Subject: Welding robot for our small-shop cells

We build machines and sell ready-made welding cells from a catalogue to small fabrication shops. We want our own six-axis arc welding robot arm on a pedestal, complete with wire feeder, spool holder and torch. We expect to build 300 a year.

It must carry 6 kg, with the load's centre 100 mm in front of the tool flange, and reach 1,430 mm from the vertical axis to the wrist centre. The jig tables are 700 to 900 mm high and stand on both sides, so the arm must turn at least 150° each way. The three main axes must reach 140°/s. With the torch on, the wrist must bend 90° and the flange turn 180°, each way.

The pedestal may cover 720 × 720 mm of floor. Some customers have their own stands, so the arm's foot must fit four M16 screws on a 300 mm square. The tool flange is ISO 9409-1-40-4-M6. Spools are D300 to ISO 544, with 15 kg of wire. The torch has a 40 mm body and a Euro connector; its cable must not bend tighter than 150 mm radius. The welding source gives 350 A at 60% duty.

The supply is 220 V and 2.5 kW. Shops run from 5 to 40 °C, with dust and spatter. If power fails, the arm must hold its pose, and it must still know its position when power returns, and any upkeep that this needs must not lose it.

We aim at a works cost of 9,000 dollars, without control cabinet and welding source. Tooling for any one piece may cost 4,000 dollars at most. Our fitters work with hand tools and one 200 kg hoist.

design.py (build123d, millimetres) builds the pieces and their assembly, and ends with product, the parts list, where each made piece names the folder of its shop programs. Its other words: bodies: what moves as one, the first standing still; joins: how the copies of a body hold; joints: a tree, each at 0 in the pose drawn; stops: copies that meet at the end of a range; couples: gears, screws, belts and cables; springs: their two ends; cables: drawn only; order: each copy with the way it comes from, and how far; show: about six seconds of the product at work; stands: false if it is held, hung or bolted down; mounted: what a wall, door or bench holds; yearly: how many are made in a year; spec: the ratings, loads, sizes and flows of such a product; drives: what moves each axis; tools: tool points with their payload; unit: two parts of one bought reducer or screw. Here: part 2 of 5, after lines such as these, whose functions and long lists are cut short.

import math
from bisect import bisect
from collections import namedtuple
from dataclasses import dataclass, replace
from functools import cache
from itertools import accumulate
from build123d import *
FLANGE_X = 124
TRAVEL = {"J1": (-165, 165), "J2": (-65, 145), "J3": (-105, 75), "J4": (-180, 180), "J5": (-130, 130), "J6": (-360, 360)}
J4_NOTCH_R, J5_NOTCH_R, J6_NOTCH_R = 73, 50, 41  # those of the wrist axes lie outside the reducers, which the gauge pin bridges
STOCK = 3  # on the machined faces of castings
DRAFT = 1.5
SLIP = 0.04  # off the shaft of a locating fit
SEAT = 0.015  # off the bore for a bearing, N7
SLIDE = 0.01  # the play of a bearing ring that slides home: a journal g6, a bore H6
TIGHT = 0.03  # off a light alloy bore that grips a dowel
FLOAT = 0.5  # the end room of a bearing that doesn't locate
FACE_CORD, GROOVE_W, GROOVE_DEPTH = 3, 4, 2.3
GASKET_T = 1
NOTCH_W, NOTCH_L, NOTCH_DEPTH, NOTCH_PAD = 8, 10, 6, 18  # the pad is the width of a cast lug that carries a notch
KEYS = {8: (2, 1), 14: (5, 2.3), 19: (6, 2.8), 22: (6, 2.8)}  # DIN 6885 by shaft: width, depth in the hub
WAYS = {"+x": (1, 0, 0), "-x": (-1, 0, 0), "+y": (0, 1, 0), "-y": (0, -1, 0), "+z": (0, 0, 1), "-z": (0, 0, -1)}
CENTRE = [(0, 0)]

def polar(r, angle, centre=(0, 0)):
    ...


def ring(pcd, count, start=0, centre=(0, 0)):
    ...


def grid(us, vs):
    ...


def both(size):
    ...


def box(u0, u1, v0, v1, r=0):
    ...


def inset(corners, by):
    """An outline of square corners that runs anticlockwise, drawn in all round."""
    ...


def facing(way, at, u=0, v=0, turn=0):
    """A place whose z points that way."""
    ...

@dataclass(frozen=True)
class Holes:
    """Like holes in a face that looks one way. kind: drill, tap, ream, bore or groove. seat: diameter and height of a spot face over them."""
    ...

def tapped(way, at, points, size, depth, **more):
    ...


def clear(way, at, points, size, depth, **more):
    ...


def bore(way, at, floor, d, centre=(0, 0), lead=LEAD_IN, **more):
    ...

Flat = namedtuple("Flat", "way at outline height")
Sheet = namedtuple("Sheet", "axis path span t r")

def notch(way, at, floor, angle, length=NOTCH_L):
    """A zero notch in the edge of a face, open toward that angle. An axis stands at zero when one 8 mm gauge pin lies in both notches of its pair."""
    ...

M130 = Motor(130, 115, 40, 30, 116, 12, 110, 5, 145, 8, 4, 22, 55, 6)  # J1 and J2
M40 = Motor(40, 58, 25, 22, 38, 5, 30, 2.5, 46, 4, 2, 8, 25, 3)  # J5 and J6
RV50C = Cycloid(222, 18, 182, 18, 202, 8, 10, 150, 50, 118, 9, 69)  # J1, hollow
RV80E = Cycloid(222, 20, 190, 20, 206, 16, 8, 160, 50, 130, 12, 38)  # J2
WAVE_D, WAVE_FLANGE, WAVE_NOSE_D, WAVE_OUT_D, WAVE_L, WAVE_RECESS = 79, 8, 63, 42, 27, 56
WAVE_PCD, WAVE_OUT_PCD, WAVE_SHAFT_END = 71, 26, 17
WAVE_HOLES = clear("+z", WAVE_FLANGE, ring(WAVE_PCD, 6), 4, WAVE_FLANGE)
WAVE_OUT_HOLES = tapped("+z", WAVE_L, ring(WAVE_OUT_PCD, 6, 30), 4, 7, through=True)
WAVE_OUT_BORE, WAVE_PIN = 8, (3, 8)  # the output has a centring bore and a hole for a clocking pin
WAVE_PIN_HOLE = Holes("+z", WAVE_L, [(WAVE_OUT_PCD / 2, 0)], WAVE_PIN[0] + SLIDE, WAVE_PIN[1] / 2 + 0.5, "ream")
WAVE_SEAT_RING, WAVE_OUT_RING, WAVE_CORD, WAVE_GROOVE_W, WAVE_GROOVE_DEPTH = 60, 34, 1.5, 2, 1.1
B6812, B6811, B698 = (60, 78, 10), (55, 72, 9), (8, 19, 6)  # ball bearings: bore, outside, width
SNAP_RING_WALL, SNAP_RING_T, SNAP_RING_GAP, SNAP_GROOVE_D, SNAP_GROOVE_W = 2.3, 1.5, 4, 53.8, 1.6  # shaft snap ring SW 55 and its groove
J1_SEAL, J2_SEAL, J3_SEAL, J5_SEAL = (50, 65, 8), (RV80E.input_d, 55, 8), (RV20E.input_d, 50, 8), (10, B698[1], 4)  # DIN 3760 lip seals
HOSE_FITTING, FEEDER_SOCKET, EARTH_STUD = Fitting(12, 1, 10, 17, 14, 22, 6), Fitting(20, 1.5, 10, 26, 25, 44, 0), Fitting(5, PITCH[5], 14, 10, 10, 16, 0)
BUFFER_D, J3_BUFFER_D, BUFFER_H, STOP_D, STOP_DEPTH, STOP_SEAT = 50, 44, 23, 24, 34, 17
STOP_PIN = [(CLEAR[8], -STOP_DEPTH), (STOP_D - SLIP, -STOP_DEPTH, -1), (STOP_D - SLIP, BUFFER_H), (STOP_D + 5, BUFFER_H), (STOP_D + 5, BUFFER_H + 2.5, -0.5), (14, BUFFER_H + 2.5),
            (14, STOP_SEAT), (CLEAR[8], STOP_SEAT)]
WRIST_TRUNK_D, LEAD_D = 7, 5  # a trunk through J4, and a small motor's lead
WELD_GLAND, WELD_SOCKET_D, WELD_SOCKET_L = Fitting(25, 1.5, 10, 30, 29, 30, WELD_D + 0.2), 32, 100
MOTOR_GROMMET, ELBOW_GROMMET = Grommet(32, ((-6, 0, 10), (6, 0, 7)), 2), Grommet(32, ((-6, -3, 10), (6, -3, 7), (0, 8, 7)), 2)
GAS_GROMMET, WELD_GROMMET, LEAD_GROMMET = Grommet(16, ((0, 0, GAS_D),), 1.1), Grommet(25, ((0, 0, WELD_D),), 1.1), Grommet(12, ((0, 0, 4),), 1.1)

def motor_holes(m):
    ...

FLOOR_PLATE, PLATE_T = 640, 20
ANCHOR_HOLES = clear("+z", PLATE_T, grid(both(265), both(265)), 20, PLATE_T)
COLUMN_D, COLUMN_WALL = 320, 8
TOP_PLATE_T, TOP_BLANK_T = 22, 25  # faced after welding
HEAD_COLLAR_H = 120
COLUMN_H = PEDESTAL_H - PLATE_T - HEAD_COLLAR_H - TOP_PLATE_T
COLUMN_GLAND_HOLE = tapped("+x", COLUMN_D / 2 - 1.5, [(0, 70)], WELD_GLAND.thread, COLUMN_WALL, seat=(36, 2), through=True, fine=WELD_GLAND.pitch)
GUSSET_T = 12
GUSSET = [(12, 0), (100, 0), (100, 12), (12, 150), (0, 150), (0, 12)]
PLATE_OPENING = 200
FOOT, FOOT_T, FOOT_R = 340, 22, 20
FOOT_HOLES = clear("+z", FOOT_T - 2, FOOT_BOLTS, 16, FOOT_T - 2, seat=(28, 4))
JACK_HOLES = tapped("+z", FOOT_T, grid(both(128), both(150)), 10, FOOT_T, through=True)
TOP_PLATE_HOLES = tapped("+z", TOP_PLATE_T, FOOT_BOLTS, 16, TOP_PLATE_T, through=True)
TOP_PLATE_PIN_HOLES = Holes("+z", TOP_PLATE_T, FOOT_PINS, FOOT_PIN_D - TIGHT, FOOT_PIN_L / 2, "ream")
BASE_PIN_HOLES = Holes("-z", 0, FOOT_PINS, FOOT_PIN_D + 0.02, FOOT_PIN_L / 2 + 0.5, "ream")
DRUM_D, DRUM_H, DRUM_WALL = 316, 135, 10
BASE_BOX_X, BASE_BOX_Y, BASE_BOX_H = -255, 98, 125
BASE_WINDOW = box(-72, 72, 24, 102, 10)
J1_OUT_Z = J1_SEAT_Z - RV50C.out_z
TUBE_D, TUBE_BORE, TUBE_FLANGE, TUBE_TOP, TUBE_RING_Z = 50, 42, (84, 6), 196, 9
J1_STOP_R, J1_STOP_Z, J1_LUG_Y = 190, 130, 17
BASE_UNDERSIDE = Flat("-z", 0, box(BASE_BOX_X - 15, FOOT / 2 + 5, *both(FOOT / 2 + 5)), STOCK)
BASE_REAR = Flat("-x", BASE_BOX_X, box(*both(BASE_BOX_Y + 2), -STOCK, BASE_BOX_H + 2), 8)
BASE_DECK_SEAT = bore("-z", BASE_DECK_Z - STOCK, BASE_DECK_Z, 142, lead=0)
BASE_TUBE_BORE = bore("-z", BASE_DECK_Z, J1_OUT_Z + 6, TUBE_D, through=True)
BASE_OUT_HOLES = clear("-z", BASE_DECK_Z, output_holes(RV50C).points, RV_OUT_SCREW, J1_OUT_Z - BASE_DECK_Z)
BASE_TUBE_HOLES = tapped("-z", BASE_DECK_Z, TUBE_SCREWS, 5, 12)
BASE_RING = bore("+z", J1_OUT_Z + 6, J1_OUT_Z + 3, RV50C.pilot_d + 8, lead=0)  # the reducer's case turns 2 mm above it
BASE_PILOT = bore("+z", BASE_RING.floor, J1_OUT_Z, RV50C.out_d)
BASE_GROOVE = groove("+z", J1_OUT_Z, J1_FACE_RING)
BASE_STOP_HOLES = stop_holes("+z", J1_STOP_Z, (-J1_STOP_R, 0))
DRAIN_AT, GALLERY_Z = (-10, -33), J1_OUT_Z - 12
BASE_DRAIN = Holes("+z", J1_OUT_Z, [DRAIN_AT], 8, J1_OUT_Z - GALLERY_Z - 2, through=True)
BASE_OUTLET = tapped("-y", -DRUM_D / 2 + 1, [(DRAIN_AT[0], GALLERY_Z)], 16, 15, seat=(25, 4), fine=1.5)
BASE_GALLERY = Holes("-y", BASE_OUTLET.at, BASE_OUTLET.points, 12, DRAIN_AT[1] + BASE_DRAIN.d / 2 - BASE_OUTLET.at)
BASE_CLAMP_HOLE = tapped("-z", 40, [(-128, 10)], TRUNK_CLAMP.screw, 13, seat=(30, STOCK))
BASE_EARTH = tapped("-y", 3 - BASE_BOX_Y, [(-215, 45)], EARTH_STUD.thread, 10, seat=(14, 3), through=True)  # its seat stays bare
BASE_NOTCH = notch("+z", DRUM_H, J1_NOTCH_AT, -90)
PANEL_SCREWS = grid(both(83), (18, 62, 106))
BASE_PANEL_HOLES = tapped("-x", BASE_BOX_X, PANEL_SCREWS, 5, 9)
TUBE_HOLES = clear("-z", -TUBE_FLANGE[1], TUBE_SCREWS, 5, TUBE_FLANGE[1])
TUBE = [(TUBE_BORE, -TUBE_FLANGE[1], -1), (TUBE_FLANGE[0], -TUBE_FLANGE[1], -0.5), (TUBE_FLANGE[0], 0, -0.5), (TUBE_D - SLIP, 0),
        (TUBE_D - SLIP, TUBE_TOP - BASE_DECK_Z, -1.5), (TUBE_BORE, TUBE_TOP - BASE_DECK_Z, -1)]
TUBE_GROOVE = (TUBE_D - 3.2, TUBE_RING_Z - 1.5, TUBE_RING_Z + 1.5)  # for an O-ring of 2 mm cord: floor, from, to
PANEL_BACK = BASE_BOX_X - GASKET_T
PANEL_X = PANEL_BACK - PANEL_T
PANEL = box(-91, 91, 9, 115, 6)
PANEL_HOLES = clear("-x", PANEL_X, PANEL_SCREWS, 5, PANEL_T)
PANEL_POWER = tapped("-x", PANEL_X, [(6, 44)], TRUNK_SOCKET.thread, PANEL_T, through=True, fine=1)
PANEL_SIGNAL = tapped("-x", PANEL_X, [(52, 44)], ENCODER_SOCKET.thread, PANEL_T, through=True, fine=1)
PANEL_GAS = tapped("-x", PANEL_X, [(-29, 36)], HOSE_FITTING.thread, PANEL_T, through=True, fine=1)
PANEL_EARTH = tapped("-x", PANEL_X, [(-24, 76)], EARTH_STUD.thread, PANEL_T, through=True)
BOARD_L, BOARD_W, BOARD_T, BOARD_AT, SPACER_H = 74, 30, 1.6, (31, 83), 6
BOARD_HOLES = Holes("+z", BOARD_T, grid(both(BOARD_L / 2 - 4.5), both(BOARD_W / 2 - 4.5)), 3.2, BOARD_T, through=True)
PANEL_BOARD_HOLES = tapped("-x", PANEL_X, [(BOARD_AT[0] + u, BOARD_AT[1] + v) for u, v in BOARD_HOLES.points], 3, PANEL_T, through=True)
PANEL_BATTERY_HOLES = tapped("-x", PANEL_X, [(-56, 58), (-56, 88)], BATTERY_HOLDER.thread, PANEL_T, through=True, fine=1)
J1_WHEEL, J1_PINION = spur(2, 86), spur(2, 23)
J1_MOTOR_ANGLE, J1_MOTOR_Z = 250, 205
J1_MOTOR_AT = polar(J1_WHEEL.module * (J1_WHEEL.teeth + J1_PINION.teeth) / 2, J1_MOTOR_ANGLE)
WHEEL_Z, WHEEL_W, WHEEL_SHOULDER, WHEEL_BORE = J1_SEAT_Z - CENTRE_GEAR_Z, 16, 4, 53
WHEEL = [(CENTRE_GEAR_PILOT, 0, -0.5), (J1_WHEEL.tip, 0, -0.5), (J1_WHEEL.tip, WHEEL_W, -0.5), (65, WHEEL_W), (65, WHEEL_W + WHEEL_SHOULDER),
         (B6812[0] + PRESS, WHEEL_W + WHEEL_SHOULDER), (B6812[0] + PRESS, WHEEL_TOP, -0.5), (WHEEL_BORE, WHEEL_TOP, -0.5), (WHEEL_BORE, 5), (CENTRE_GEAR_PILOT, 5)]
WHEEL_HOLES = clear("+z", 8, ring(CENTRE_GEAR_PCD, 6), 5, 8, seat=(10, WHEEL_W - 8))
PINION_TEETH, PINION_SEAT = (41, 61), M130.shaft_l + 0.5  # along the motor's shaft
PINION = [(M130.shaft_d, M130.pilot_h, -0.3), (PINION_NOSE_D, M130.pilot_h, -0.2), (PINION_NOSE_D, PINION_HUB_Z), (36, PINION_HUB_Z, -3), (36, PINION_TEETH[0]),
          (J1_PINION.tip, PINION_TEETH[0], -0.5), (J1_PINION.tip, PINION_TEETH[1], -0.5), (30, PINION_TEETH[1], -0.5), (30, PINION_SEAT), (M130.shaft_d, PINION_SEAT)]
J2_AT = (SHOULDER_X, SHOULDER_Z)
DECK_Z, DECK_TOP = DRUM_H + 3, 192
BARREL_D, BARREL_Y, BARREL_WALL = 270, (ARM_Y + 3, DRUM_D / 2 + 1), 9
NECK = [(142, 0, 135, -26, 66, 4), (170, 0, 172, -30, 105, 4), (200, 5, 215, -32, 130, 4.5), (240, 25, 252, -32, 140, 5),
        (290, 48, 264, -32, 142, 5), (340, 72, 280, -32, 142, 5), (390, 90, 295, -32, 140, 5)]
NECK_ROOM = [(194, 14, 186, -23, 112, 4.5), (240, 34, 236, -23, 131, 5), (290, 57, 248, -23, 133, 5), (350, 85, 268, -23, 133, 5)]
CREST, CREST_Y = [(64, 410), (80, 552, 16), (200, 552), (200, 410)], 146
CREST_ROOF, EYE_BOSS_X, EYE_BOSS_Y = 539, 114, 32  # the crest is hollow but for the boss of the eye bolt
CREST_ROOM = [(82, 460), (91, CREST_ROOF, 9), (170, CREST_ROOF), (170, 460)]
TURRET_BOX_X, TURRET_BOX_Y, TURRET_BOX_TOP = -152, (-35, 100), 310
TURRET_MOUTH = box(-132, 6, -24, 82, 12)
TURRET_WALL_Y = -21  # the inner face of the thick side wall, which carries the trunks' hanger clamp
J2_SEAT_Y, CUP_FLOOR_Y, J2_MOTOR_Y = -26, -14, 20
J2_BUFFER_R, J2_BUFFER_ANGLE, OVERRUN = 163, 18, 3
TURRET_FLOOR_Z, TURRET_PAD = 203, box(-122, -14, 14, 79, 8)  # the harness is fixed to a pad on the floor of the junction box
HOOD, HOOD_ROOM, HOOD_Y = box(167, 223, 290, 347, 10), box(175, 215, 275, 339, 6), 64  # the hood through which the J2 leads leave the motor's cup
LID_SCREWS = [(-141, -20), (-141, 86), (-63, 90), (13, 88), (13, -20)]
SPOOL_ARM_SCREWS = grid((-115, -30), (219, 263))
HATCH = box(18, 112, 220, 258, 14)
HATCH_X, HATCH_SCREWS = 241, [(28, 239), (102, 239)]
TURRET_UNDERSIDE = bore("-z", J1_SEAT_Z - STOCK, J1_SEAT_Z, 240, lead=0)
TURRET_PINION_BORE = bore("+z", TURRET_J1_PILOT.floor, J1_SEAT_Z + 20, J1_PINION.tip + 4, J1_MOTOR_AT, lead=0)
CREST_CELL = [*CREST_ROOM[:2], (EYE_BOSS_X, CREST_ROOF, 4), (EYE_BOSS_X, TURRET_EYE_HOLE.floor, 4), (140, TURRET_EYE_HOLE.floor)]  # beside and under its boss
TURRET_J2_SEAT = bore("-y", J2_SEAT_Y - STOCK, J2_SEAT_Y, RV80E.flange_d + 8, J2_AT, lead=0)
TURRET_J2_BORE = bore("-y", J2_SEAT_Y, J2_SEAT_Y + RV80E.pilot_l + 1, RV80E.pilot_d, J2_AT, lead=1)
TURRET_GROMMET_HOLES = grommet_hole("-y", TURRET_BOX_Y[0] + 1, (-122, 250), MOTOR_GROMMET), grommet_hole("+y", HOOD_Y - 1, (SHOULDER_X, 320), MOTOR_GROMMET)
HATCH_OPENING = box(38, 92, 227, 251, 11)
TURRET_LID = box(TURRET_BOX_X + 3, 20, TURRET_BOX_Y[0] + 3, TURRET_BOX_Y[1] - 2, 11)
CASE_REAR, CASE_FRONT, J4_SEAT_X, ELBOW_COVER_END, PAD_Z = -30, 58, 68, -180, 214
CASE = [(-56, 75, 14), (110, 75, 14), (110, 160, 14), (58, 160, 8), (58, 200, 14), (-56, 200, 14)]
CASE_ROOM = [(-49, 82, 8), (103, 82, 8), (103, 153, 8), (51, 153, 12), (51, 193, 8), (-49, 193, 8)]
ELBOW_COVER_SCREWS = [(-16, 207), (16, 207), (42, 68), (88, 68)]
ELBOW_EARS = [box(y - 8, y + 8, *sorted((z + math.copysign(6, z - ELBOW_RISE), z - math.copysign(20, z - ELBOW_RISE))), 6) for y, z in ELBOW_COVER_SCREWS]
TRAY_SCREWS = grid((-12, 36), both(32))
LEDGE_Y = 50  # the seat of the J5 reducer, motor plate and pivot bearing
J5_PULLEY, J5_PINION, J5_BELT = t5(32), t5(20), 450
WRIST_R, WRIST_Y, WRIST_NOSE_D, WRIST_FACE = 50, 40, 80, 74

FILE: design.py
WRIST_CHANNEL = box(-29.5, -20, -11, 11, 3)  # lets the J6 motor in with its leads
J5_SEAT_Y = LEDGE_Y + WAVE_FLANGE
J5_OUT_Y = J5_SEAT_Y - WAVE_L
J6_SEAT_X = WRIST_FACE + 8
WRIST_SIDES = [bore(way, side * (WRIST_Y + 7), side * WRIST_Y, 2 * (J5_NOTCH_R + NOTCH_DEPTH + 2), lead=0) for way, side in (("+y", 1), ("-y", -1))]
WRIST_J5_RECESS = bore("+y", WRIST_Y, J5_OUT_Y + 3, WAVE_NOSE_D + 3, lead=0)
WRIST_J5_SEAT = bore("+y", WRIST_J5_RECESS.floor, J5_OUT_Y, WAVE_OUT_D + 0.5)
# The access bore takes the pivot, and a dowel centres the housing on the reducer. Both holes are cut in one set-up, so that the two bearings of J5 are in line
WRIST_ACCESS, WRIST_DOWEL_L = bore("-y", -WRIST_Y, J5_OUT_Y - 6, 35), 10
WRIST_DOWEL_HOLE = Holes("-y", WRIST_ACCESS.floor, CENTRE, WAVE_OUT_BORE - TIGHT, J5_OUT_Y - WRIST_ACCESS.floor, "ream", through=True)
WRIST_PIVOT_HOLES = tapped("-y", -WRIST_Y, ring(42, 4, 45), 3, 8)
WRIST_J5_HOLES = clear("+y", J5_OUT_Y, WAVE_OUT_HOLES.points, 4, J5_OUT_Y - WRIST_ACCESS.floor)
WRIST_FRONT = bore("+x", WRIST_FACE + 7, WRIST_FACE, 2 * (J6_NOTCH_R + NOTCH_DEPTH + 3), lead=0)
WRIST_J6_PILOT = bore("+x", WRIST_FACE, WRIST_FACE - 4, 62)
WRIST_J6_HOLES = tapped("+x", WRIST_FACE, WAVE_HOLES.points, 4, 11)
WRIST_NOTCHES = notch("-y", -WRIST_Y, (0, J5_NOTCH_R), 90), notch("+x", WRIST_FACE, (0, J6_NOTCH_R), 90)
WRIST_LUGS = ((box(*both(NOTCH_PAD / 2), -WRIST_Y - 1.5, NOTCH_L + 4 - WRIST_Y, 1), J5_NOTCH_R),
              (box(WRIST_FACE - NOTCH_L - 4, WRIST_FACE + 1.5, *both(NOTCH_PAD / 2), 1), J6_NOTCH_R))  # they carry the notches
# The turned pieces of the wrist, each seated at z = 0
# The cap's nose reaches into the pulley, so that the belt pulls close to the outer bearing. A ledge between the outer rings locates the shaft both ways.
CAP_T, CAP_NOSE_D, J5_SPACER, J5_INNER_Z = 5, 27, (8.2, 11, 2.5), -2
J5_BEARING_ZS = J5_INNER_Z, J5_INNER_Z + B698[2] + J5_SPACER[2]
CAP_NOSE_Z, J5_SEAL_Z = J5_BEARING_ZS[1] + B698[2], J5_INNER_Z - 0.5 - J5_SEAL[2]
BEARING_CAP = [(B698[1] - SEAT, CAP_NOSE_Z, -0.3), (B698[1] - SEAT, J5_BEARING_ZS[1]), (16.5, J5_BEARING_ZS[1]), (16.5, J5_INNER_Z + B698[2]), (B698[1] - SEAT, J5_INNER_Z + B698[2]),
               (B698[1] - SEAT, J5_SEAL_Z, -0.3), (CAP_NOSE_D, J5_SEAL_Z, -0.5), (CAP_NOSE_D, -2), (WAVE_RECESS - SLIP, -2, -0.5), (WAVE_RECESS - SLIP, 0), (WAVE_D, 0, -0.5),
               (WAVE_D, CAP_T, -0.5), (CAP_NOSE_D, CAP_T), (CAP_NOSE_D, CAP_NOSE_Z, -0.5)]
BEARING_CAP_HOLES = clear("+z", CAP_T, WAVE_HOLES.points, 4, CAP_T)
J5_SHAFT_END, J5_PULLEY_TEETH, J5_BELT_Z, J5_HUB_Z = 22, (6, 22.5), 7.5, CAP_NOSE_Z + J5_SPACER[2]
# Both bearings slide on to the shaft, and the pulley's hub clamps their inner rings and two spacers against its collar, on which the seal runs.
J5_SHAFT = [(0, -WAVE_SHAFT_END), (B698[0], -WAVE_SHAFT_END, -0.3), (B698[0], -7), (J5_SEAL[0], -7), (J5_SEAL[0], J5_INNER_Z, -0.3), (B698[0], J5_INNER_Z), (B698[0], J5_SHAFT_END, -0.3),
            (0, J5_SHAFT_END)]
J5_SHAFT_HOLES = [tapped("-z", -WAVE_SHAFT_END, CENTRE, 3, 7), tapped("+z", J5_SHAFT_END, CENTRE, 3, 7.5)]
KEY_L, KEY_SEAT, J5_KEYS = 6, 1.2, (-12, 18.3)
J5_PULLEY_BLANK = [(CAP_NOSE_D + 2, J5_PULLEY_TEETH[0], -0.5), (J5_PULLEY.tip, J5_PULLEY_TEETH[0]), (J5_PULLEY.tip, J5_PULLEY_TEETH[1]), (B698[0], J5_PULLEY_TEETH[1], -0.3),
                   (B698[0], J5_HUB_Z), (CAP_NOSE_D + 2, J5_HUB_Z)]
J5_WASHER = (3.2, 12, 1)
# The pivot turns with the wrist. The J6 leads come up its bore and out through its gate, are clipped to it, and wind on it outside the bearing as on a drum.
PIVOT_T, PIVOT_L, PIVOT_BORE, PIVOT_CUP = 5, 41, 29, 49
PIVOT = [(PIVOT_BORE, -4, -1), (WRIST_ACCESS.d - SLIP, -4, -0.5), (WRIST_ACCESS.d - SLIP, 0), (B6811[0] - SLIDE, 0, -1), (B6811[0] - SLIDE, PIVOT_L, -0.5),
         (PIVOT_CUP, PIVOT_L, -0.5), (PIVOT_CUP, PIVOT_T), (PIVOT_BORE, PIVOT_T, -1)]
PIVOT_HOLES = clear("+z", PIVOT_T, WRIST_PIVOT_HOLES.points, 3, PIVOT_T)
# A warm forearm lets go of the bearing's outer ring, so a snap ring on the pivot keeps the bearing in its seat
SNAP_RING_Z = LEDGE_Y + B6811[2] + FLOAT - WRIST_Y
PIVOT_GROOVE = (SNAP_GROOVE_D, SNAP_RING_Z, SNAP_RING_Z + SNAP_GROOVE_W)  # floor, from, to
GATE_ANGLE, GATE_W, GATE_Z = -128, 26, 22
PIVOT_GATE = Flat("+z", GATE_Z, [(*polar(GATE_W / 2, GATE_ANGLE + side, polar(run, GATE_ANGLE)), 6.5) for run, side in ((12, 90), (12, -90), (36, -90), (36, 90))], PIVOT_L - GATE_Z)
CLIP_Z, CLIP_W, CLIP_T, CLIP_WAYS = 25.5, 7, 1, (6.5, 6.5 + LEAD_D)
PIVOT_CLIP_HOLE = tapped("-y", -B6811[0] / 2, [(0, CLIP_Z)], 3, 4, through=True)
ADAPTER_T = J6_SEAT_X - WRIST_FACE
ADAPTER = [(M40.pilot_d, WAVE_GROOVE_DEPTH, -0.2), (M40.pilot_d + 2 * WAVE_GROOVE_W, WAVE_GROOVE_DEPTH), (M40.pilot_d + 2 * WAVE_GROOVE_W, 0),  # for the motor's O-ring
           (55, 0), (55, -3), (WRIST_J6_PILOT.d - SLIP, -3, -0.5), (WRIST_J6_PILOT.d - SLIP, 0), (WAVE_D, 0, -0.5), (WAVE_D, ADAPTER_T, -0.5),
           (WAVE_RECESS - SLIP, ADAPTER_T), (WAVE_RECESS - SLIP, ADAPTER_T + 2, -0.5), (M40.pilot_d, ADAPTER_T + 2, -0.5)]
ADAPTER_HOLES = clear("+z", ADAPTER_T, WAVE_HOLES.points, 4, ADAPTER_T)
ADAPTER_MOTOR_HOLES = tapped("+z", ADAPTER_T + 2, motor_holes(M40).points, 4, ADAPTER_T + 2, through=True)
# Tool flange ISO 9409-1-40-4-M6, its face at z = 0
FLANGE_D, FLANGE_RECESS, FLANGE_PCD, FLANGE_PIN = 50, 25, 40, 6
FLANGE_BACK = J6_SEAT_X + WAVE_L - FLANGE_X
FLANGE = [(0, FLANGE_BACK), (WAVE_OUT_D, FLANGE_BACK), (WAVE_OUT_D, FLANGE_BACK - 3, -0.5), (FLANGE_D, FLANGE_BACK - 3, -0.5), (FLANGE_D, 0, -0.5),
          (FLANGE_RECESS, 0, -0.5), (FLANGE_RECESS, -4), (0, -4)]
FLANGE_SCREW_HOLES = clear("+z", FLANGE_BACK + 6, WAVE_OUT_HOLES.points, 4, 6, seat=(7.5, -FLANGE_BACK - 6))
FLANGE_TOOL_HOLES = tapped("+z", 0, ring(FLANGE_PCD, 4, 45), 6, 9)
FLANGE_PIN_HOLE = Holes("+z", 0, [(FLANGE_PCD / 2, 0)], FLANGE_PIN, 8, "ream")
FLANGE_CLOCK_HOLE = Holes("-z", FLANGE_BACK, WAVE_PIN_HOLE.points, WAVE_PIN[0] - SEAT, WAVE_PIN[1] / 2, "ream")

# ---------------------------------------------------------------- Torch, in the frame of the tool flange
BRACKET_Z, TORCH_Z, CLAMP_X = 150, 206, (100, 140)
BRACKET_T, BRACKET_Y, BRACKET_END = 20, 27, 142
TORCH_BRACKET = [(0, -28, 2), (BRACKET_T, -28, 2), (BRACKET_T, BRACKET_Z - BRACKET_T, 16), (BRACKET_END, BRACKET_Z - BRACKET_T, 2), (BRACKET_END, BRACKET_Z), (0, BRACKET_Z, 26)]
BRACKET_HOLES = clear("+x", 13, FLANGE_TOOL_HOLES.points, 6, 13, seat=(11, BRACKET_T - 13))
BRACKET_PIN_HOLE = Holes("+x", BRACKET_T, FLANGE_PIN_HOLE.points, FLANGE_PIN - TIGHT, BRACKET_T, "ream", through=True)
BRACKET_PILOT = bore("+x", BRACKET_T, 0, 20, through=True)
CLAMP_SCREWS = grid((CLAMP_X[0] + 9, CLAMP_X[1] - 9), both(16))
BRACKET_CLAMP_HOLES = clear("-z", BRACKET_Z - BRACKET_T, CLAMP_SCREWS, 6, BRACKET_T)
CLAMP_DOWEL, CLAMP_DOWELS = (6, 16), grid((sum(CLAMP_X) / 2,), both(19))  # a round and a diamond pin locate the clamp
BRACKET_DOWEL_HOLES = Holes("+z", BRACKET_Z, CLAMP_DOWELS, CLAMP_DOWEL[0] - TIGHT, CLAMP_DOWEL[1] / 2, "ream")
CLAMP_DOWEL_HOLES = Holes("-z", BRACKET_Z, CLAMP_DOWELS, CLAMP_DOWEL[0] + 0.02, CLAMP_DOWEL[1] / 2 + 0.5, "ream")
BRACKET_GAUGE_HOLE = Holes("+x", BRACKET_T, [(0, J6_NOTCH_R + NOTCH_W / 2)], NOTCH_W, BRACKET_T, "ream", through=True)  # leads the gauge pin into the J6 notch
CENTRING_RING = [(14, -3.5, -0.5), (FLANGE_RECESS - SLIP, -3.5, -0.5), (FLANGE_RECESS - SLIP, 0), (BRACKET_PILOT.d + TIGHT, 0), (BRACKET_PILOT.d + TIGHT, 9, -0.5), (14, 9, -0.5)]
TORCH_D, TORCH_REAR, SENSOR_X, NECK_BEND_X, NECK_ANGLE, NECK_L = 40, 62, (175, 255), 335, 35, 165
TORCH_CLAMP = [(-27, BRACKET_Z, 3), (27, BRACKET_Z, 3), (27, TORCH_Z + 12, 12), (13, TORCH_Z + 25, 9), (13, TORCH_Z + 40, 3), (-13, TORCH_Z + 40, 3), (-13, TORCH_Z + 25, 9),
               (-27, TORCH_Z + 12, 12)]
CLAMP_BORE = bore("+x", CLAMP_X[1], CLAMP_X[0], TORCH_D, (0, TORCH_Z), through=True)
CLAMP_SLIT = 2
CLAMP_FOOT_HOLES = tapped("-z", BRACKET_Z, CLAMP_SCREWS, 6, 12)
PINCH_HOLES = clear("+y", 12, grid((CLAMP_X[0] + 10, CLAMP_X[1] - 10), (TORCH_Z + 32,)), 5, 12 - CLAMP_SLIT / 2, seat=(10, 15))
PINCH_THREADS = tapped("+y", -CLAMP_SLIT / 2, PINCH_HOLES.points, 5, 14, through=True)
TORCH_COLLAR, TORCH_PIN = (58, 6), (4, 14)  # the torch's collar stops against the clamp, and a pin sets the way its neck points
CLAMP_PIN_HOLE = Holes("+x", CLAMP_X[1], [(0, TORCH_Z - 25)], TORCH_PIN[0] - TIGHT, 10, "ream")
TORCH_BORE, NOZZLE_L, STICK_OUT = 13, 70, 12
WIRE_TIP = polar(NECK_L, -NECK_ANGLE, (NECK_BEND_X, TORCH_Z))

# ---------------------------------------------------------------- Wire feeder, in the elbow's frame
FEEDER_X, FEEDER_Y, FEEDER_TOP, SILL_Z, FEEDER_T, FEEDER_CHAMFER = (-125, 78), (-46, 68), 452, 285, 3, 42
TRAY = Sheet("x", [(-55, 252), (-55, PAD_Z), (77, PAD_Z), (77, 252)], (-188, 84), 4, 5)
INSULATOR_HEX, INSULATOR_H, INSULATOR_STUD, INSULATORS = 22, 20, 12, grid((-90, 62), (-31, 53))
INSULATOR_HOLE = tapped("+z", INSULATOR_H - 1, CENTRE, 6, 10, seat=(8, 1))
WELD_STUD_L = 10
FEEDER_FLOOR = PAD_Z + TRAY.t + INSULATOR_H
TRAY_HOLES = clear("+z", PAD_Z + TRAY.t, TRAY_SCREWS, 6, TRAY.t)
TRAY_STUD_HOLES = clear("-z", PAD_Z, INSULATORS, 6, TRAY.t)
HINGE_Y, HINGE_XS, HINGE_R, LID_OPEN = -2, (-61, 14), 3.5, 140
SHELL = Sheet("x", [(HINGE_Y - 3, FEEDER_TOP), (FEEDER_Y[0], FEEDER_TOP), (FEEDER_Y[0], FEEDER_FLOOR), (FEEDER_Y[1], FEEDER_FLOOR), (FEEDER_Y[1], SILL_Z)], FEEDER_X, FEEDER_T, 4)
CHEEK_GAP = 1
LID_X = FEEDER_X[0] - CHEEK_GAP - FEEDER_T, FEEDER_X[1] + CHEEK_GAP + FEEDER_T
FEEDER_LID = Sheet("x", [(FEEDER_Y[1], SILL_Z + 2), (FEEDER_Y[1], FEEDER_TOP - FEEDER_CHAMFER), (FEEDER_Y[1] - FEEDER_CHAMFER, FEEDER_TOP), (HINGE_Y + 3, FEEDER_TOP)], LID_X, FEEDER_T, 4)
LEAF_T, LEAF_REACH = 3, (-34, 18)
LEAF_HOLES = clear("+z", LEAF_T - HINGE_R, grid(both(13), (LEAF_REACH[0] + 6,)), 3, LEAF_T)
LEAF_THREADS = tapped("-z", -HINGE_R, grid(both(13), (LEAF_REACH[1] - 6,)), 3, LEAF_T, through=True)
SHELL_HINGE_HOLES = tapped("+z", FEEDER_TOP, [(x + u, HINGE_Y + v) for x in HINGE_XS for u, v in LEAF_HOLES.points], 3, FEEDER_T, through=True)
LID_HINGE_HOLES = clear("-z", FEEDER_TOP - FEEDER_T, [(x + u, HINGE_Y + v) for x in HINGE_XS for u, v in LEAF_THREADS.points], 3, FEEDER_T)
PULL_AT, PULL = (-24, 322), (22, 46)
WALL_Y, WALL_Z = (FEEDER_Y[0] + FEEDER_T, FEEDER_Y[1] - FEEDER_T), (FEEDER_FLOOR + FEEDER_T, FEEDER_TOP - FEEDER_T)
FEEDER_END = [(WALL_Y[0], WALL_Z[0], -4), (WALL_Y[1], WALL_Z[0], -4), (WALL_Y[1], WALL_Z[1], -FEEDER_CHAMFER), (WALL_Y[0], WALL_Z[1], -4)]
LID_CHEEK = [(WALL_Y[1], 360), (WALL_Y[1], WALL_Z[1], -FEEDER_CHAMFER), (HINGE_Y + 6, WALL_Z[1]), (HINGE_Y + 6, 427, 4), (14, 427, 6), (43, 398, 6), (43, 384, 6)]
PARTITION_Y, PARTITION_T, DRIVE_AT, FEED_MOTOR_D, FEED_PLATE_T = 12, 6, (-36, 342), 88, 10
WIRE_AT = (PARTITION_Y + FEED_PLATE_T + 10, DRIVE_AT[1])
FRONT_T = 6  # the front wall bears the torch cable, and is welded to shell and partition
FRONT_X = FEEDER_X[1] - FRONT_T
# Euro torch connector. Four screws hold its insulating flange to the wall, and keep it from turning
EURO_D, EURO_L, EURO_BORE, EURO_SPIGOT, EURO_FLANGE, EURO_FLANGE_T = 44, 50, 6, 24, box(*both(23), *both(32), 7), 9
EURO_HOLES = clear("+z", EURO_FLANGE_T, grid(both(13), both(25)), 4, EURO_FLANGE_T)
STEM_D, STEM_X = 12, DRIVE_AT[0] + 73  # its brass stem reaches to the rolls
# A nut and a disc spring clamp a brass block against the stem's shoulder, and the weld current crosses that face. The block takes the cable's lug
# on an M8 screw, and leads the gas from its barb by a ring groove into the stem's cross hole
STEM_PITCH, STEM_NUT_H, STEM_SPRING = 1, 6, (12.2, 23, 1.5)
CURRENT_ENDS, CURRENT_BLOCK = (STEM_X + 9, STEM_X + 25), box(WIRE_AT[0] - 11, WIRE_AT[0] + 11, WIRE_AT[1] - 12, WIRE_AT[1] + 34, 2)
CURRENT_X, GAS_WAY_D, GAS_RING_D, GAS_RING_W, WELD_Z = sum(CURRENT_ENDS) / 2, 3, 17, 4, WIRE_AT[1] + 56
CURRENT_HOLE = tapped("+y", WIRE_AT[0] + 11, [(CURRENT_X, WIRE_AT[1] + 22)], 8, 14)
LUG_T, LUG_BARREL = 4, (PARTITION_Y + 6, WIRE_AT[0] + 11)
SHELL_WELD = Holes("-y", FEEDER_Y[0], [(CURRENT_X, WELD_Z)], WELD_GLAND.thread + 0.5, FEEDER_T, through=True)
SERVICE_WINDOW, SERVICE_COVER = box(-105, 18, 275, 425, 10), box(-119, 32, 261, 439, 6)  # opens the room behind the partition
SERVICE_HOLES = clear("-y", FEEDER_Y[0] - FEEDER_T, grid((-112, 25), (268, 350, 432)), 3, FEEDER_T)
SHELL_SERVICE_HOLES = tapped("-y", FEEDER_Y[0], SERVICE_HOLES.points, 3, FEEDER_T, through=True)
FEEDER_BLOCK, FEEDER_BLOCK_AT = (44, 18, 18), (-19, 426)  # the terminals of feed motor and shock sensor
FRONT_BLOCK_HOLES = clear("+x", FEEDER_X[1], grid([FEEDER_BLOCK_AT[0] + u for u in both(FEEDER_BLOCK[0] / 2 - 8)], FEEDER_BLOCK_AT[1:]), 4, FRONT_T)
GAS_AT, VALVE_D, VALVE_L, BARB_L = (40, 270), 24, 42, 10
PARTITION = box(FEEDER_X[0] + FEEDER_T, FRONT_X, WALL_Z[0], WALL_Z[1] - 3)

DRIVE_HOLES = clear("+z", FEED_PLATE_T, grid(both(64), both(38)), 5, FEED_PLATE_T)
PARTITION_HOLES = tapped("+y", PARTITION_Y, [(DRIVE_AT[0] + u, DRIVE_AT[1] + v) for u, v in DRIVE_HOLES.points], 5, PARTITION_T, through=True)
LEAD_WAY = Holes("+y", PARTITION_Y, [(-92, GAS_AT[1])], LEAD_GROMMET.d, PARTITION_T, through=True)  # for the valve's lead
PARTITION_WAYS = [Holes("+y", PARTITION_Y, [centre], d, PARTITION_T, through=True) for centre, d in ((DRIVE_AT, FEED_MOTOR_D + 2), (SHELL_WELD.points[0], WELD_GROMMET.d))]
FRONT_TORCH = Holes("+x", FEEDER_X[1], [WIRE_AT], EURO_SPIGOT + 0.3, FRONT_T, through=True)
FRONT_TORCH_HOLES = tapped("+x", FEEDER_X[1], [(WIRE_AT[0] + u, WIRE_AT[1] + v) for u, v in EURO_HOLES.points], 4, FRONT_T, through=True)
FRONT_SIGNAL = tapped("+x", FEEDER_X[1], [(-12, 285)], 12, FRONT_T, through=True, fine=1)
REAR_FITTINGS = tapped("-x", FEEDER_X[0], [WIRE_AT, GAS_AT], 12, FEEDER_T, through=True, fine=1)
REAR_SOCKET = Holes("-x", FEEDER_X[0], [(-18, 300)], FEEDER_SOCKET.thread + 0.5, FEEDER_T, through=True)

# ---------------------------------------------------------------- Spool, in the turret's frame
SPOOL_AT, SPOOL_D, SPOOL_W, SPOOL_BORE, SPOOL_PIN_R = (-292, 382), 300, 103, 50.5, 44.5  # D300 to ISO 544, with its smallest bore
SPOOL_CORE, COIL_D = 200, 286
GUIDE_X, GUIDE_Z = (-422, -368), 564
SPOOL_ARM = Sheet("x", [(300, GUIDE_Z), (TURRET_BOX_Y[1], GUIDE_Z), (TURRET_BOX_Y[1], 190)], (GUIDE_X[0], -8), 8, 10)
SPOOL_ARM_OUTLINE = [(-10, 201, 8), (-10, 283, 8), (-125, 283, 40), (GUIDE_X[1], 495, 40), (GUIDE_X[1], GUIDE_Z + 5), (GUIDE_X[0], GUIDE_Z + 5), (GUIDE_X[0], 455, 60), (-165, 201, 60)]
SPOOL_ARM_Y = TURRET_BOX_Y[1] + SPOOL_ARM.t
SPOOL_ARM_HOLES = clear("+y", SPOOL_ARM_Y, SPOOL_ARM_SCREWS, 8, SPOOL_ARM.t)
SPINDLE_SCREW_HOLE = clear("-y", TURRET_BOX_Y[1], [SPOOL_AT], 10, SPOOL_ARM.t)
GUIDE_HOLE = tapped("+z", GUIDE_Z, [(sum(GUIDE_X) / 2, 205)], 12, SPOOL_ARM.t, through=True, fine=1)
# Spindle and hub, along z from the arm's face
COLLAR_H, SPOOL_Z, BRAKE_Z, SPINDLE_L, JOURNAL_D, HUB_THREAD, HUB_PITCH = 8, 20, 94, 141, 16, 48, 3
SPOOL_END = SPOOL_Z + SPOOL_W
SPINDLE = [(0, 0), (40, 0, -0.5), (40, COLLAR_H, -0.5), (JOURNAL_D - 0.1, COLLAR_H), (JOURNAL_D - 0.1, BRAKE_Z - 5, -0.5), (12, BRAKE_Z - 5), (12, SPINDLE_L, -1.2), (0, SPINDLE_L)]
SPINDLE_HOLE = tapped("-z", 0, CENTRE, 10, 20)
SPOOL_HUB = [(JOURNAL_D, COLLAR_H, -0.5), (110, COLLAR_H, -1), (110, SPOOL_Z, -1), (SPOOL_BORE - 0.5, SPOOL_Z), (SPOOL_BORE - 0.5, SPOOL_END - 8, -1), (HUB_THREAD, SPOOL_END - 8),
             (HUB_THREAD, SPOOL_END + 18, -2), (34, SPOOL_END + 18, -0.5), (34, BRAKE_Z), (JOURNAL_D, BRAKE_Z)]
HUB_PIN_HOLE = tapped("+z", SPOOL_Z, [(SPOOL_PIN_R, 0)], 5, SPOOL_Z - COLLAR_H, through=True)
DRIVE_SLEEVE, SPOOL_PIN_HOLE_D = (5.3, 8, 8), 10  # the screw's head and this sleeve under it are the spool's drive pin
# The brake: a coil spring presses a tab washer on the hub, and the hub on the spindle's collar. 300 N give about 1.9 N m
TAB_WASHER, TAB_W, TAB_R = (12.2, 25, 1), 5, 3.5  # DIN 462
SPINDLE_KEYWAY = Flat("+x", TAB_R - 0.2, box(*both(TAB_W / 2 + 0.1), BRAKE_Z - 4, SPINDLE_L + 4, TAB_W / 2), 4)
SPRING_D, SPRING_WIRE, SPRING_COILS, SPRING_FREE, SPRING_L = 22, 3, 4, 36, 26
SPRING_Z = BRAKE_Z + TAB_WASHER[2]
NUT_D, NUT_H = 76, 16
SPOOL_NUT = [(HUB_THREAD, 0), (NUT_D, 0, -1), (NUT_D, NUT_H, -2), (HUB_THREAD, NUT_H)]
NUT_FLUTES = [bore("+z", NUT_H, 5, 20, centre, lead=0) for centre in ring(NUT_D + 8, 6)]

# ---------------------------------------------------------------- Features
def outline(points, axis="+z", at=0):
    """A sketch square to an axis through (u, v) corners; a third number rounds the corner, or chamfers it if negative."""
    plane = {"x": Plane.YZ.offset(at), "y": Plane.XZ.offset(-at), "z": Plane.XY.offset(at)}[axis[1]]
    with BuildSketch(plane) as sketch:
        Polygon([p[:2] for p in points], align=None)
        for u, v, size in (p for p in points if len(p) == 3 and p[2]):
            corner = sketch.vertices().sort_by_distance((u, v))[0]
            fillet(corner, size) if size > 0 else chamfer(corner, -size)
    return sketch.sketch


def prism(points, axis, start, end, taper=0, round_end=0, mode=Mode.ADD):
    """Extrudes an outline along an axis from start to end, with draft, and rounds the edges of the far end."""
    way = Vector(WAYS["+" + axis]) * math.copysign(1, end - start)
    with BuildPart() as solid:
        face = outline(points, "+" + axis, start).face()
        extrude(face if face.normal_at().dot(way) > 0 else -face, abs(end - start), taper=taper)
        if round_end:
            fillet(solid.faces().sort_by(Axis((0, 0, 0), way))[-1].edges(), round_end)
    add(solid.part, mode=mode)


def revolved(profile):
    """The solid of a profile of (diameter, z) corners."""
    with BuildPart() as solid:
        revolve(outline([(d / 2, *rest) for d, *rest in profile], "+y"), Axis.Z)
    return solid.part


def spin(profile, axis="z", centre=(0, 0), mode=Mode.ADD):
    add(facing("+" + axis, 0, *centre) * revolved(profile), mode=mode)


def rod(d, axis, start, end, centre=(0, 0), mode=Mode.ADD):
    spin([(0, start), (d, start), (d, end), (0, end)], axis, centre, mode)


def machine(*features):
    """Cuts flats, bores and holes."""
    for f in features:
        if isinstance(f, Flat):
            prism(f.outline, f.way[1], f.at, f.at + sum(WAYS[f.way]) * f.height, mode=Mode.SUBTRACT)
            continue
        top = [(0, f.seat[1]), f.seat, (f.seat[0], 0)] if f.seat else [(0, 0)]
        mouth = [(f.d + 2 * f.lead, 0), (f.d, -f.lead)] if f.lead else [(f.d, 0)]
        core = [(f.core, -f.depth), (f.core, -f.drilled)] if f.drilled > f.depth else []
        tool = revolved(box(f.d - 2 * GROOVE_W, f.d, -f.depth, 0) if f.kind == "groove" else [*top, *mouth, (f.d, -f.depth), *core, (0, -f.drilled)])
        add([place * tool for place in f.places()], mode=Mode.SUBTRACT)


def bend_up(sheet):
    """Adds a bent sheet: the section of its path, thickened to the left, along its axis."""
    path = [Vector(p) for p in sheet.path]
    left = [(b - a).normalized().rotate(Axis.Z, 90) for a, b in zip(path, path[1:])]
    inner = [p + (m + n) * sheet.t / (1 + m.dot(n)) for p, m, n in zip(path, left[:1] + left, left + left[-1:])]
    bent = [0 < k < len(path) - 1 for k in range(len(path))]
    corners = [(p.X, p.Y, (sheet.r + sheet.t) * b) for p, b in zip(path, bent)] + [(p.X, p.Y, sheet.r * b) for p, b in zip(inner, bent)][::-1]
    prism(corners, sheet.axis, *sheet.span)


def cut_teeth(gear, start, end):
    """Cuts involute teeth of 20 degrees, with one tooth on +x."""
    pressure = math.radians(20)
    pitch_r = gear.module * gear.teeth / 2
    base_r, root_r, top_r = pitch_r * math.cos(pressure), pitch_r - (1.25 - gear.shift) * gear.module, gear.tip / 2 + 0.3
    thick = gear.module * (math.pi / 2 + 2 * gear.shift * math.tan(pressure)) - gear.backlash

    def half_gap(r):
        slope = math.acos(min(base_r / r, 1))
        return math.degrees(math.pi / gear.teeth - thick / 2 / pitch_r - math.tan(pressure) + pressure + math.tan(slope) - slope)

    radii = [root_r + (top_r - root_r) * k / 4 for k in range(5)]
    with BuildSketch(Plane.XY.offset(start)) as gap:
        with BuildLine():
            lower, upper = (Spline([polar(r, side * half_gap(r)) for r in radii]) for side in (-1, 1))
            Line(lower @ 0, upper @ 0)
            Line(lower @ 1, upper @ 1)
        make_face()
    tool = Solid.extrude(gap.sketch.face(), (0, 0, end - start))
    add([Rot(0, 0, (k + 0.5) * 360 / gear.teeth) * tool for k in range(gear.teeth)], mode=Mode.SUBTRACT)


def cut_keyway(d, start, end):
    """DIN 6885 keyway in a hub, on +x."""
    width, depth = KEYS[d]
    prism(box(0, d / 2 + depth, *both(width / 2)), "z", start, end, mode=Mode.SUBTRACT)


def slot(centre, length, width, angle=0):
    with BuildSketch() as sketch, Locations(centre):
        SlotOverall(length, width, angle)
    return sketch.sketch


# ---------------------------------------------------------------- Flowing bodies
def section(x, y0, y1, z0, z1, n, mid, slope):
    """The outline across X at x, widest at height mid. n: 2 is an ellipse, 6 nearly square. Both halves lean in by slope."""
    y, half, edges = (y0 + y1) / 2, (y1 - y0) / 2, []
    for high in (z1 - mid, z0 - mid):
        if abs(high) < 1e-6:
            edges.append(Edge.make_line((x, y1, mid), (x, y0, mid)))
            continue
        lean = min(slope * abs(high), 0.6 * half)
        turns = [k * math.pi / 400 for k in range(401)]
        rise = [abs(math.sin(t)) ** (2 / n) if 0 < k < 400 else 0 for k, t in enumerate(turns)]
        fine = [Vector(x, y + (half - lean * r) * math.copysign(abs(math.cos(t)) ** (2 / n), math.cos(t)), mid + high * r) for t, r in zip(turns, rise)]
        run = [0, *accumulate((b - a).length for a, b in zip(fine, fine[1:]))]
        spots = [(bisect(run, s := run[-1] * k / 12) - 1, s) for k in range(1, 12)]
        points = [fine[0], *(fine[i] + (fine[i + 1] - fine[i]) * ((s - run[i]) / (run[i + 1] - run[i])) for i, s in spots), fine[-1]]
        ways = [Vector(0, -lean, way * high).normalized() * (run[-1] / 12) for way in (1, -1)]
        edges.append(Edge.make_spline(points, ways, parameters=list(range(13)), scale=False))
    return Wire(edges)


def barrel_end(row, depth, about):
    """Rows that close an end as a barrel of radius depth about "y" or "z"."""
    x, y0, y1, z0, z1, n, mid = row
    y, rows = (y0 + y1) / 2, []
    for f in (0.12, 0.2, 0.3, 0.4, 0.5, 0.6, 0.7, 0.8, 0.87, 0.93, 0.97, 0.99, 1):
        fy, fz = (1, f) if about == "y" else (f, 1 - (1 - f) ** 4 * 1.3)
        rows.append((x + depth * (1 - math.sqrt(1 - f * f)), y + (y0 - y) * fy, y + (y1 - y) * fy, mid + (z0 - mid) * fz, mid + (z1 - mid) * fz, n, mid))
    return rows


def even(rows):
    """Rows at even steps, on curves that pass through the given ones and never overshoot them."""
    steps = [math.hypot(b[0] - a[0], max(abs(v - u) for u, v in zip(a[1:5], b[1:5]))) for a, b in zip(rows, rows[1:])]
    rates = [[(v - u) / h for u, v in zip(a, b)] for a, b, h in zip(rows, rows[1:], steps)]
    slopes = [rates[0], *([2 * p * q / (p + q) if p * q > 0 else 0 for p, q in zip(a, b)] for a, b in zip(rates, rates[1:])), rates[-1]]
    out, count = [], min(max(round(sum(steps) / 15), 20), 40)
    for i in range(count):
        s, k = i * sum(steps) / (count - 1), 0
        while k < len(steps) - 1 and s > steps[k]:
            s, k = s - steps[k], k + 1
        t, h = s / steps[k], steps[k]
        out.append([(1 + 2 * t) * (1 - t) ** 2 * a + t * (1 - t) ** 2 * h * p + t * t * (3 - 2 * t) * b + t * t * (t - 1) * h * q
                    for a, b, p, q in zip(rows[k], rows[k + 1], slopes[k], slopes[k + 1])])
    return out


def flow(rows, mid=0, start=None, end=None, at=Plane.XY, draft=DRAFT):
    """Lofts rows (x, y0, y1, z0, z1, n) along X, with draft from the height mid. start, end: (radius, axis) of a barrel there."""
    rows = [(*row, mid) for row in rows]
    if start:
        rows = barrel_end(rows[0], *start) + rows[1:]
    if end:
        rows = rows[:-1] + barrel_end(rows[-1], -end[0], end[1])[::-1]
    rows = even(rows)
    near = [(rows[max(k - 1, 0)], rows[min(k + 1, len(rows) - 1)]) for k in range(len(rows))]
    steep = [min(math.hypot(1, max(abs(b[1] - a[1]), abs(b[2] - a[2])) / (b[0] - a[0])), 4) for a, b in near]
    return Solid.make_loft([at * section(*row, math.tan(math.radians(draft)) * s) for row, s in zip(rows, steep)])


UPRIGHT = Plane((0, 0, 0), x_dir=(0, 0, 1), z_dir=(0, 1, 0))  # rows run along z and give x0, x1, y0, y1


# ---------------------------------------------------------------- Pedestal
def make_floor_plate():
    with BuildPart() as plate:
        prism(box(*both(FLOOR_PLATE / 2), *both(FLOOR_PLATE / 2), 20), "z", 0, PLATE_T)
        machine(ANCHOR_HOLES)
        rod(PLATE_OPENING, "z", 0, PLATE_T, mode=Mode.SUBTRACT)
    return plate.part


def column_pipe(length):
    with BuildPart() as pipe:
        with BuildSketch():
            Circle(COLUMN_D / 2)
            Circle(COLUMN_D / 2 - COLUMN_WALL, mode=Mode.SUBTRACT)
        extrude(amount=length)
    return pipe.part


def make_column():
    with BuildPart() as column:
        add(column_pipe(COLUMN_H))
        machine(COLUMN_GLAND_HOLE)
    return column.part


def make_head_collar():
    return column_pipe(HEAD_COLLAR_H)


def make_gusset():
    with BuildPart() as gusset:
        prism(GUSSET, "y", *both(GUSSET_T / 2))
    return gusset.part


def top_plate_blank(t):
    with BuildPart() as plate:
        prism(box(*both(FOOT / 2), *both(FOOT / 2), FOOT_R), "z", 0, t)
        rod(PLATE_OPENING, "z", 0, t, mode=Mode.SUBTRACT)
    return plate.part


def make_top_plate():
    with BuildPart() as plate:
        add(top_plate_blank(TOP_PLATE_T))
        machine(TOP_PLATE_HOLES, TOP_PLATE_PIN_HOLES)
    return plate.part


# ---------------------------------------------------------------- Pieces that serve in several places
def make_gasket(outside, inside, screws, size, ears=()):
    with BuildPart() as gasket:
        for corners in (outside, *ears):
            prism(corners, "z", 0, GASKET_T)
        prism(inside, "z", 0, GASKET_T, mode=Mode.SUBTRACT)
        machine(clear("+z", GASKET_T, screws, size, GASKET_T))
    return gasket.part


def make_panel_gasket():
    return make_gasket(PANEL, BASE_WINDOW, PANEL_SCREWS, 5)


def make_lid_gasket():
    return make_gasket(TURRET_LID, TURRET_MOUTH, LID_SCREWS, 5)


def make_hatch_gasket():
    return make_gasket(HATCH, HATCH_OPENING, HATCH_SCREWS, 4)


def make_elbow_gasket():
    return make_gasket(inset(CASE, 1), inset(CASE_ROOM, -1), ELBOW_COVER_SCREWS, 5, ELBOW_EARS)


def make_stop_pin():
    with BuildPart() as pin:
        spin(STOP_PIN)
    return pin.part


# ---------------------------------------------------------------- Base
@cache
def base_body():
    """The base as cast, without its core. The parting is the underside."""
    with BuildPart() as body:
        prism(box(*both(FOOT / 2), *both(FOOT / 2), FOOT_R), "z", -STOCK, FOOT_T, DRAFT, 3)
        prism(box(BASE_BOX_X - 5.5, -100, *both(BASE_BOX_Y), 10), "z", -STOCK, BASE_BOX_H, DRAFT, 5)
        spin([(0, BASE_BOX_H - 5), (BUFFER_D + 2, BASE_BOX_H - 5), (BUFFER_D + 1, J1_STOP_Z + STOCK, 2), (0, J1_STOP_Z + STOCK)], "z", (-J1_STOP_R, 0))
        spin([(0, 0), (DRUM_D + 16, 0), (DRUM_D + 16, FOOT_T - 1), (DRUM_D + 4, FOOT_T + 4, 6), (DRUM_D - 2, DRUM_H, 2), (0, DRUM_H)])
        inside = DRUM_D - 2 * DRUM_WALL
        spin([(0, BASE_RING.at), (RV50C.out_d + 18, BASE_RING.at, 2), (RV50C.out_d + 26, J1_OUT_Z, 4), (inside - 4, J1_OUT_Z, 8), (inside, DRUM_H + 1), (0, DRUM_H + 1)],
             mode=Mode.SUBTRACT)
    return body.part


@cache
def base_room():
    """The room under the deck, the tunnel to the connector box, and the box with its window."""
    with BuildPart() as room:
        prism(box(BASE_BOX_X + 14, -120, *both(BASE_BOX_Y - 12), 10), "z", 8, BASE_BOX_H - 12)
        rod(DRUM_D, "z", J1_OUT_Z - 10, DRUM_H, mode=Mode.SUBTRACT)
        spin([(0, -STOCK), (DRUM_D - 2 * DRUM_WALL + 2, -STOCK), (DRUM_D - 2 * DRUM_WALL, J1_OUT_Z - 12, 8), (166, J1_OUT_Z - 12, 5), (150, BASE_DECK_SEAT.at, 4), (0, BASE_DECK_SEAT.at)])
        prism(BASE_WINDOW, "x", BASE_BOX_X - 10, BASE_BOX_X + 20)
        spin([(0, 70), (32, 70, 4), (BUFFER_D + 2, J1_STOP_Z - STOP_DEPTH), (BUFFER_D + 4, BASE_BOX_H), (0, BASE_BOX_H)], "z", (-J1_STOP_R, 0), Mode.SUBTRACT)  # bears the stop pin
        spin([(0, BASE_CLAMP_HOLE.at - STOCK), (24, BASE_CLAMP_HOLE.at - STOCK, 2), (28, J1_OUT_Z), (0, J1_OUT_Z)], "z", BASE_CLAMP_HOLE.points[0], Mode.SUBTRACT)
        prism(box(DRAIN_AT[0] - 13, DRAIN_AT[0] + 13, BASE_DECK_SEAT.at + 1, J1_OUT_Z, 8), "y", -DRUM_D / 2, -60, mode=Mode.SUBTRACT)  # holds the grease gallery
    return room.part


def make_base():
    with BuildPart() as base:
        add(base_body())
        add(base_room(), mode=Mode.SUBTRACT)
        machine(BASE_UNDERSIDE, BASE_DECK_SEAT, BASE_TUBE_BORE, BASE_OUT_HOLES, BASE_TUBE_HOLES, BASE_PIN_HOLES, BASE_CLAMP_HOLE)
        machine(BASE_RING, BASE_PILOT, BASE_GROOVE, FOOT_HOLES, JACK_HOLES, *BASE_STOP_HOLES, BASE_DRAIN, BASE_NOTCH)
        machine(BASE_OUTLET, BASE_GALLERY, BASE_EARTH)
        machine(BASE_REAR, BASE_PANEL_HOLES)
    return base.part


def make_connector_panel():
    with BuildPart() as panel:
        prism(PANEL, "x", PANEL_X, PANEL_BACK)
        machine(PANEL_HOLES, PANEL_POWER, PANEL_SIGNAL, PANEL_GAS, PANEL_EARTH, PANEL_BOARD_HOLES, PANEL_BATTERY_HOLES)
    return panel.part


def make_battery_board():
    with BuildPart() as board:
        prism(box(*both(BOARD_L / 2), *both(BOARD_W / 2)), "z", 0, BOARD_T)
        machine(BOARD_HOLES)
    return board.part


def make_cable_tube():
    """Stands in the base and leads the harness up through the J1 reducer."""
    floor, start, end = TUBE_GROOVE
    with BuildPart() as tube:
        spin(TUBE)
        spin(box(floor, TUBE_D + 1, start, end), mode=Mode.SUBTRACT)
        machine(TUBE_HOLES)
    return tube.part


def make_j1_wheel():
    with BuildPart() as wheel:
        spin(WHEEL)
        cut_teeth(J1_WHEEL, 0, WHEEL_W)
        machine(WHEEL_HOLES)
    return wheel.part


def make_j1_pinion():
    with BuildPart() as pinion:
        spin(PINION)
        cut_teeth(J1_PINION, *PINION_TEETH)
        cut_keyway(M130.shaft_d, 0, PINION_SEAT)
    return pinion.part


# ---------------------------------------------------------------- Turret
def stop_lug(angle, side):
    """Corners of a lug that the J2 buffer meets at that polar angle; side is the way in which the buffer comes."""
    face, root, tip = angle + side * math.degrees(math.asin(BUFFER_D / 2 / J2_BUFFER_R)), BARREL_D / 2 - 6, J2_BUFFER_R + 6
    return [polar(root, face, J2_AT), (*polar(tip, face, J2_AT), 3), (*polar(tip, face + 4 * side, J2_AT), 6), polar(root, face + 17 * side, J2_AT)]


@cache
def turret_body():
    """The turret as cast, without its cores. The parting is y = 0."""
    motor_x, motor_y = J1_MOTOR_AT
    back, front = (90 - J2_BUFFER_ANGLE - limit for limit in TRAVEL["J2"])
    with BuildPart() as body:
        spin([(0, TURRET_UNDERSIDE.at), (232, TURRET_UNDERSIDE.at), (232, DECK_Z), (DRUM_D, DECK_Z), (DRUM_D, DECK_TOP - 6, 10), (0, DECK_TOP + 2)])
        rod(J1_PINION.tip + 16, "z", TURRET_PINION_BORE.floor - 8, DECK_Z, J1_MOTOR_AT)
        add(flow(NECK, at=UPRIGHT))
        spin([(0, BARREL_Y[0]), (BARREL_D - 3, BARREL_Y[0], 3), (BARREL_D, 0), (BARREL_D - 7, BARREL_Y[1], 3), (0, BARREL_Y[1])], "y", J2_AT)
        for end in (CREST_Y, -14):
            prism(CREST, "y", 0, end, DRAFT)
        for end in (TURRET_BOX_Y[0], TURRET_BOX_Y[1] + STOCK):
            prism(box(TURRET_BOX_X, 90, DECK_TOP - 10, TURRET_BOX_TOP + 6, 10), "y", 0, end, DRAFT)
        prism(box(motor_x - 72, motor_x + 66, DECK_TOP - 19, J1_MOTOR_Z + 8, 10), "y", 0, motor_y - 68, DRAFT, 4)
        for lug in (stop_lug(back + OVERRUN, 1), stop_lug(front - OVERRUN, -1)):
            prism(lug, "y", 0, BARREL_Y[0] + 3, DRAFT)
        prism(box(HATCH_X - 45, HATCH_X + 6, 212, 266, 6), "y", 0, 116, DRAFT)  # the seat of the hatch
        for end in both(J1_LUG_Y):  # the lug that meets the J1 buffer
            prism([(140, DECK_Z + 1), (J1_STOP_R + 12, DECK_Z - 4, 5), (J1_STOP_R + 14, DECK_TOP + 10), (140, DECK_TOP + 10)], "y", 0, end, DRAFT)
    return body.part


@cache
def turret_room():
    """The junction box, the neck and the cup of the J2 motor, which one core makes."""
    inside = BARREL_D - 2 * BARREL_WALL
    with BuildPart() as room:
        add(flow(NECK_ROOM, at=UPRIGHT))
        prism(box(TURRET_BOX_X + 10, 110, DECK_TOP + 3, TURRET_BOX_TOP - 13, 8), "y", TURRET_BOX_Y[0] + 8, TURRET_BOX_Y[1] - 12)
        prism(box(20, 120, -40, TURRET_WALL_Y), "z", DECK_TOP, TURRET_BOX_TOP, mode=Mode.SUBTRACT)
        rod(BARREL_D, "y", *BARREL_Y, J2_AT, mode=Mode.SUBTRACT)
        prism(CREST_ROOM, "y", EYE_BOSS_Y, CREST_Y - 10)
        prism(CREST_CELL, "y", EYE_BOSS_Y, 0, round_end=3)
        prism(TURRET_MOUTH, "z", TURRET_BOX_TOP - 20, TURRET_BOX_TOP + 8)
        spin([(0, J2_MOTOR_Y + STOCK), (180, J2_MOTOR_Y + STOCK, 4), (216, 4, 6), (232, CUP_FLOOR_Y, 4), (inside - 4, CUP_FLOOR_Y, 4), (inside - 6, BARREL_Y[1] + 1), (0, BARREL_Y[1] + 1)], "y", J2_AT)
        with BuildPart(mode=Mode.SUBTRACT):  # the hood is hollow down to the cup's floor
            prism(HOOD, "y", CUP_FLOOR_Y, HOOD_Y)
            prism(HOOD_ROOM, "y", CUP_FLOOR_Y, J2_MOTOR_Y, mode=Mode.SUBTRACT)
        prism(HOOD_ROOM, "y", J2_MOTOR_Y, HOOD_Y - 8)
        rod(MOTOR_GROMMET.d - 2 * STOCK, "y", HOOD_Y - 9, HOOD_Y + 1, TURRET_GROMMET_HOLES[1].points[0])
        with BuildPart(mode=Mode.SUBTRACT):
            prism(TURRET_PAD, "z", DECK_TOP, TURRET_FLOOR_Z + STOCK)
            rod(TUBE_D + 12, "z", DECK_TOP, TURRET_FLOOR_Z + STOCK, mode=Mode.SUBTRACT)
    return room.part

@cache
def turret_j2_room():
    """The recess for the J2 reducer."""
    inside = BARREL_D - 2 * BARREL_WALL - 4
    with BuildPart() as room:
        spin([(0, BARREL_Y[0] - 1), (inside, BARREL_Y[0] - 1), (inside - 2, TURRET_J2_SEAT.at, 4), (RV80E.pilot_d - 2 * STOCK, TURRET_J2_SEAT.at),
              (RV80E.pilot_d - 2 * STOCK, TURRET_J2_BORE.floor + 1), (0, TURRET_J2_BORE.floor + 1)], "y", J2_AT)
    return room.part
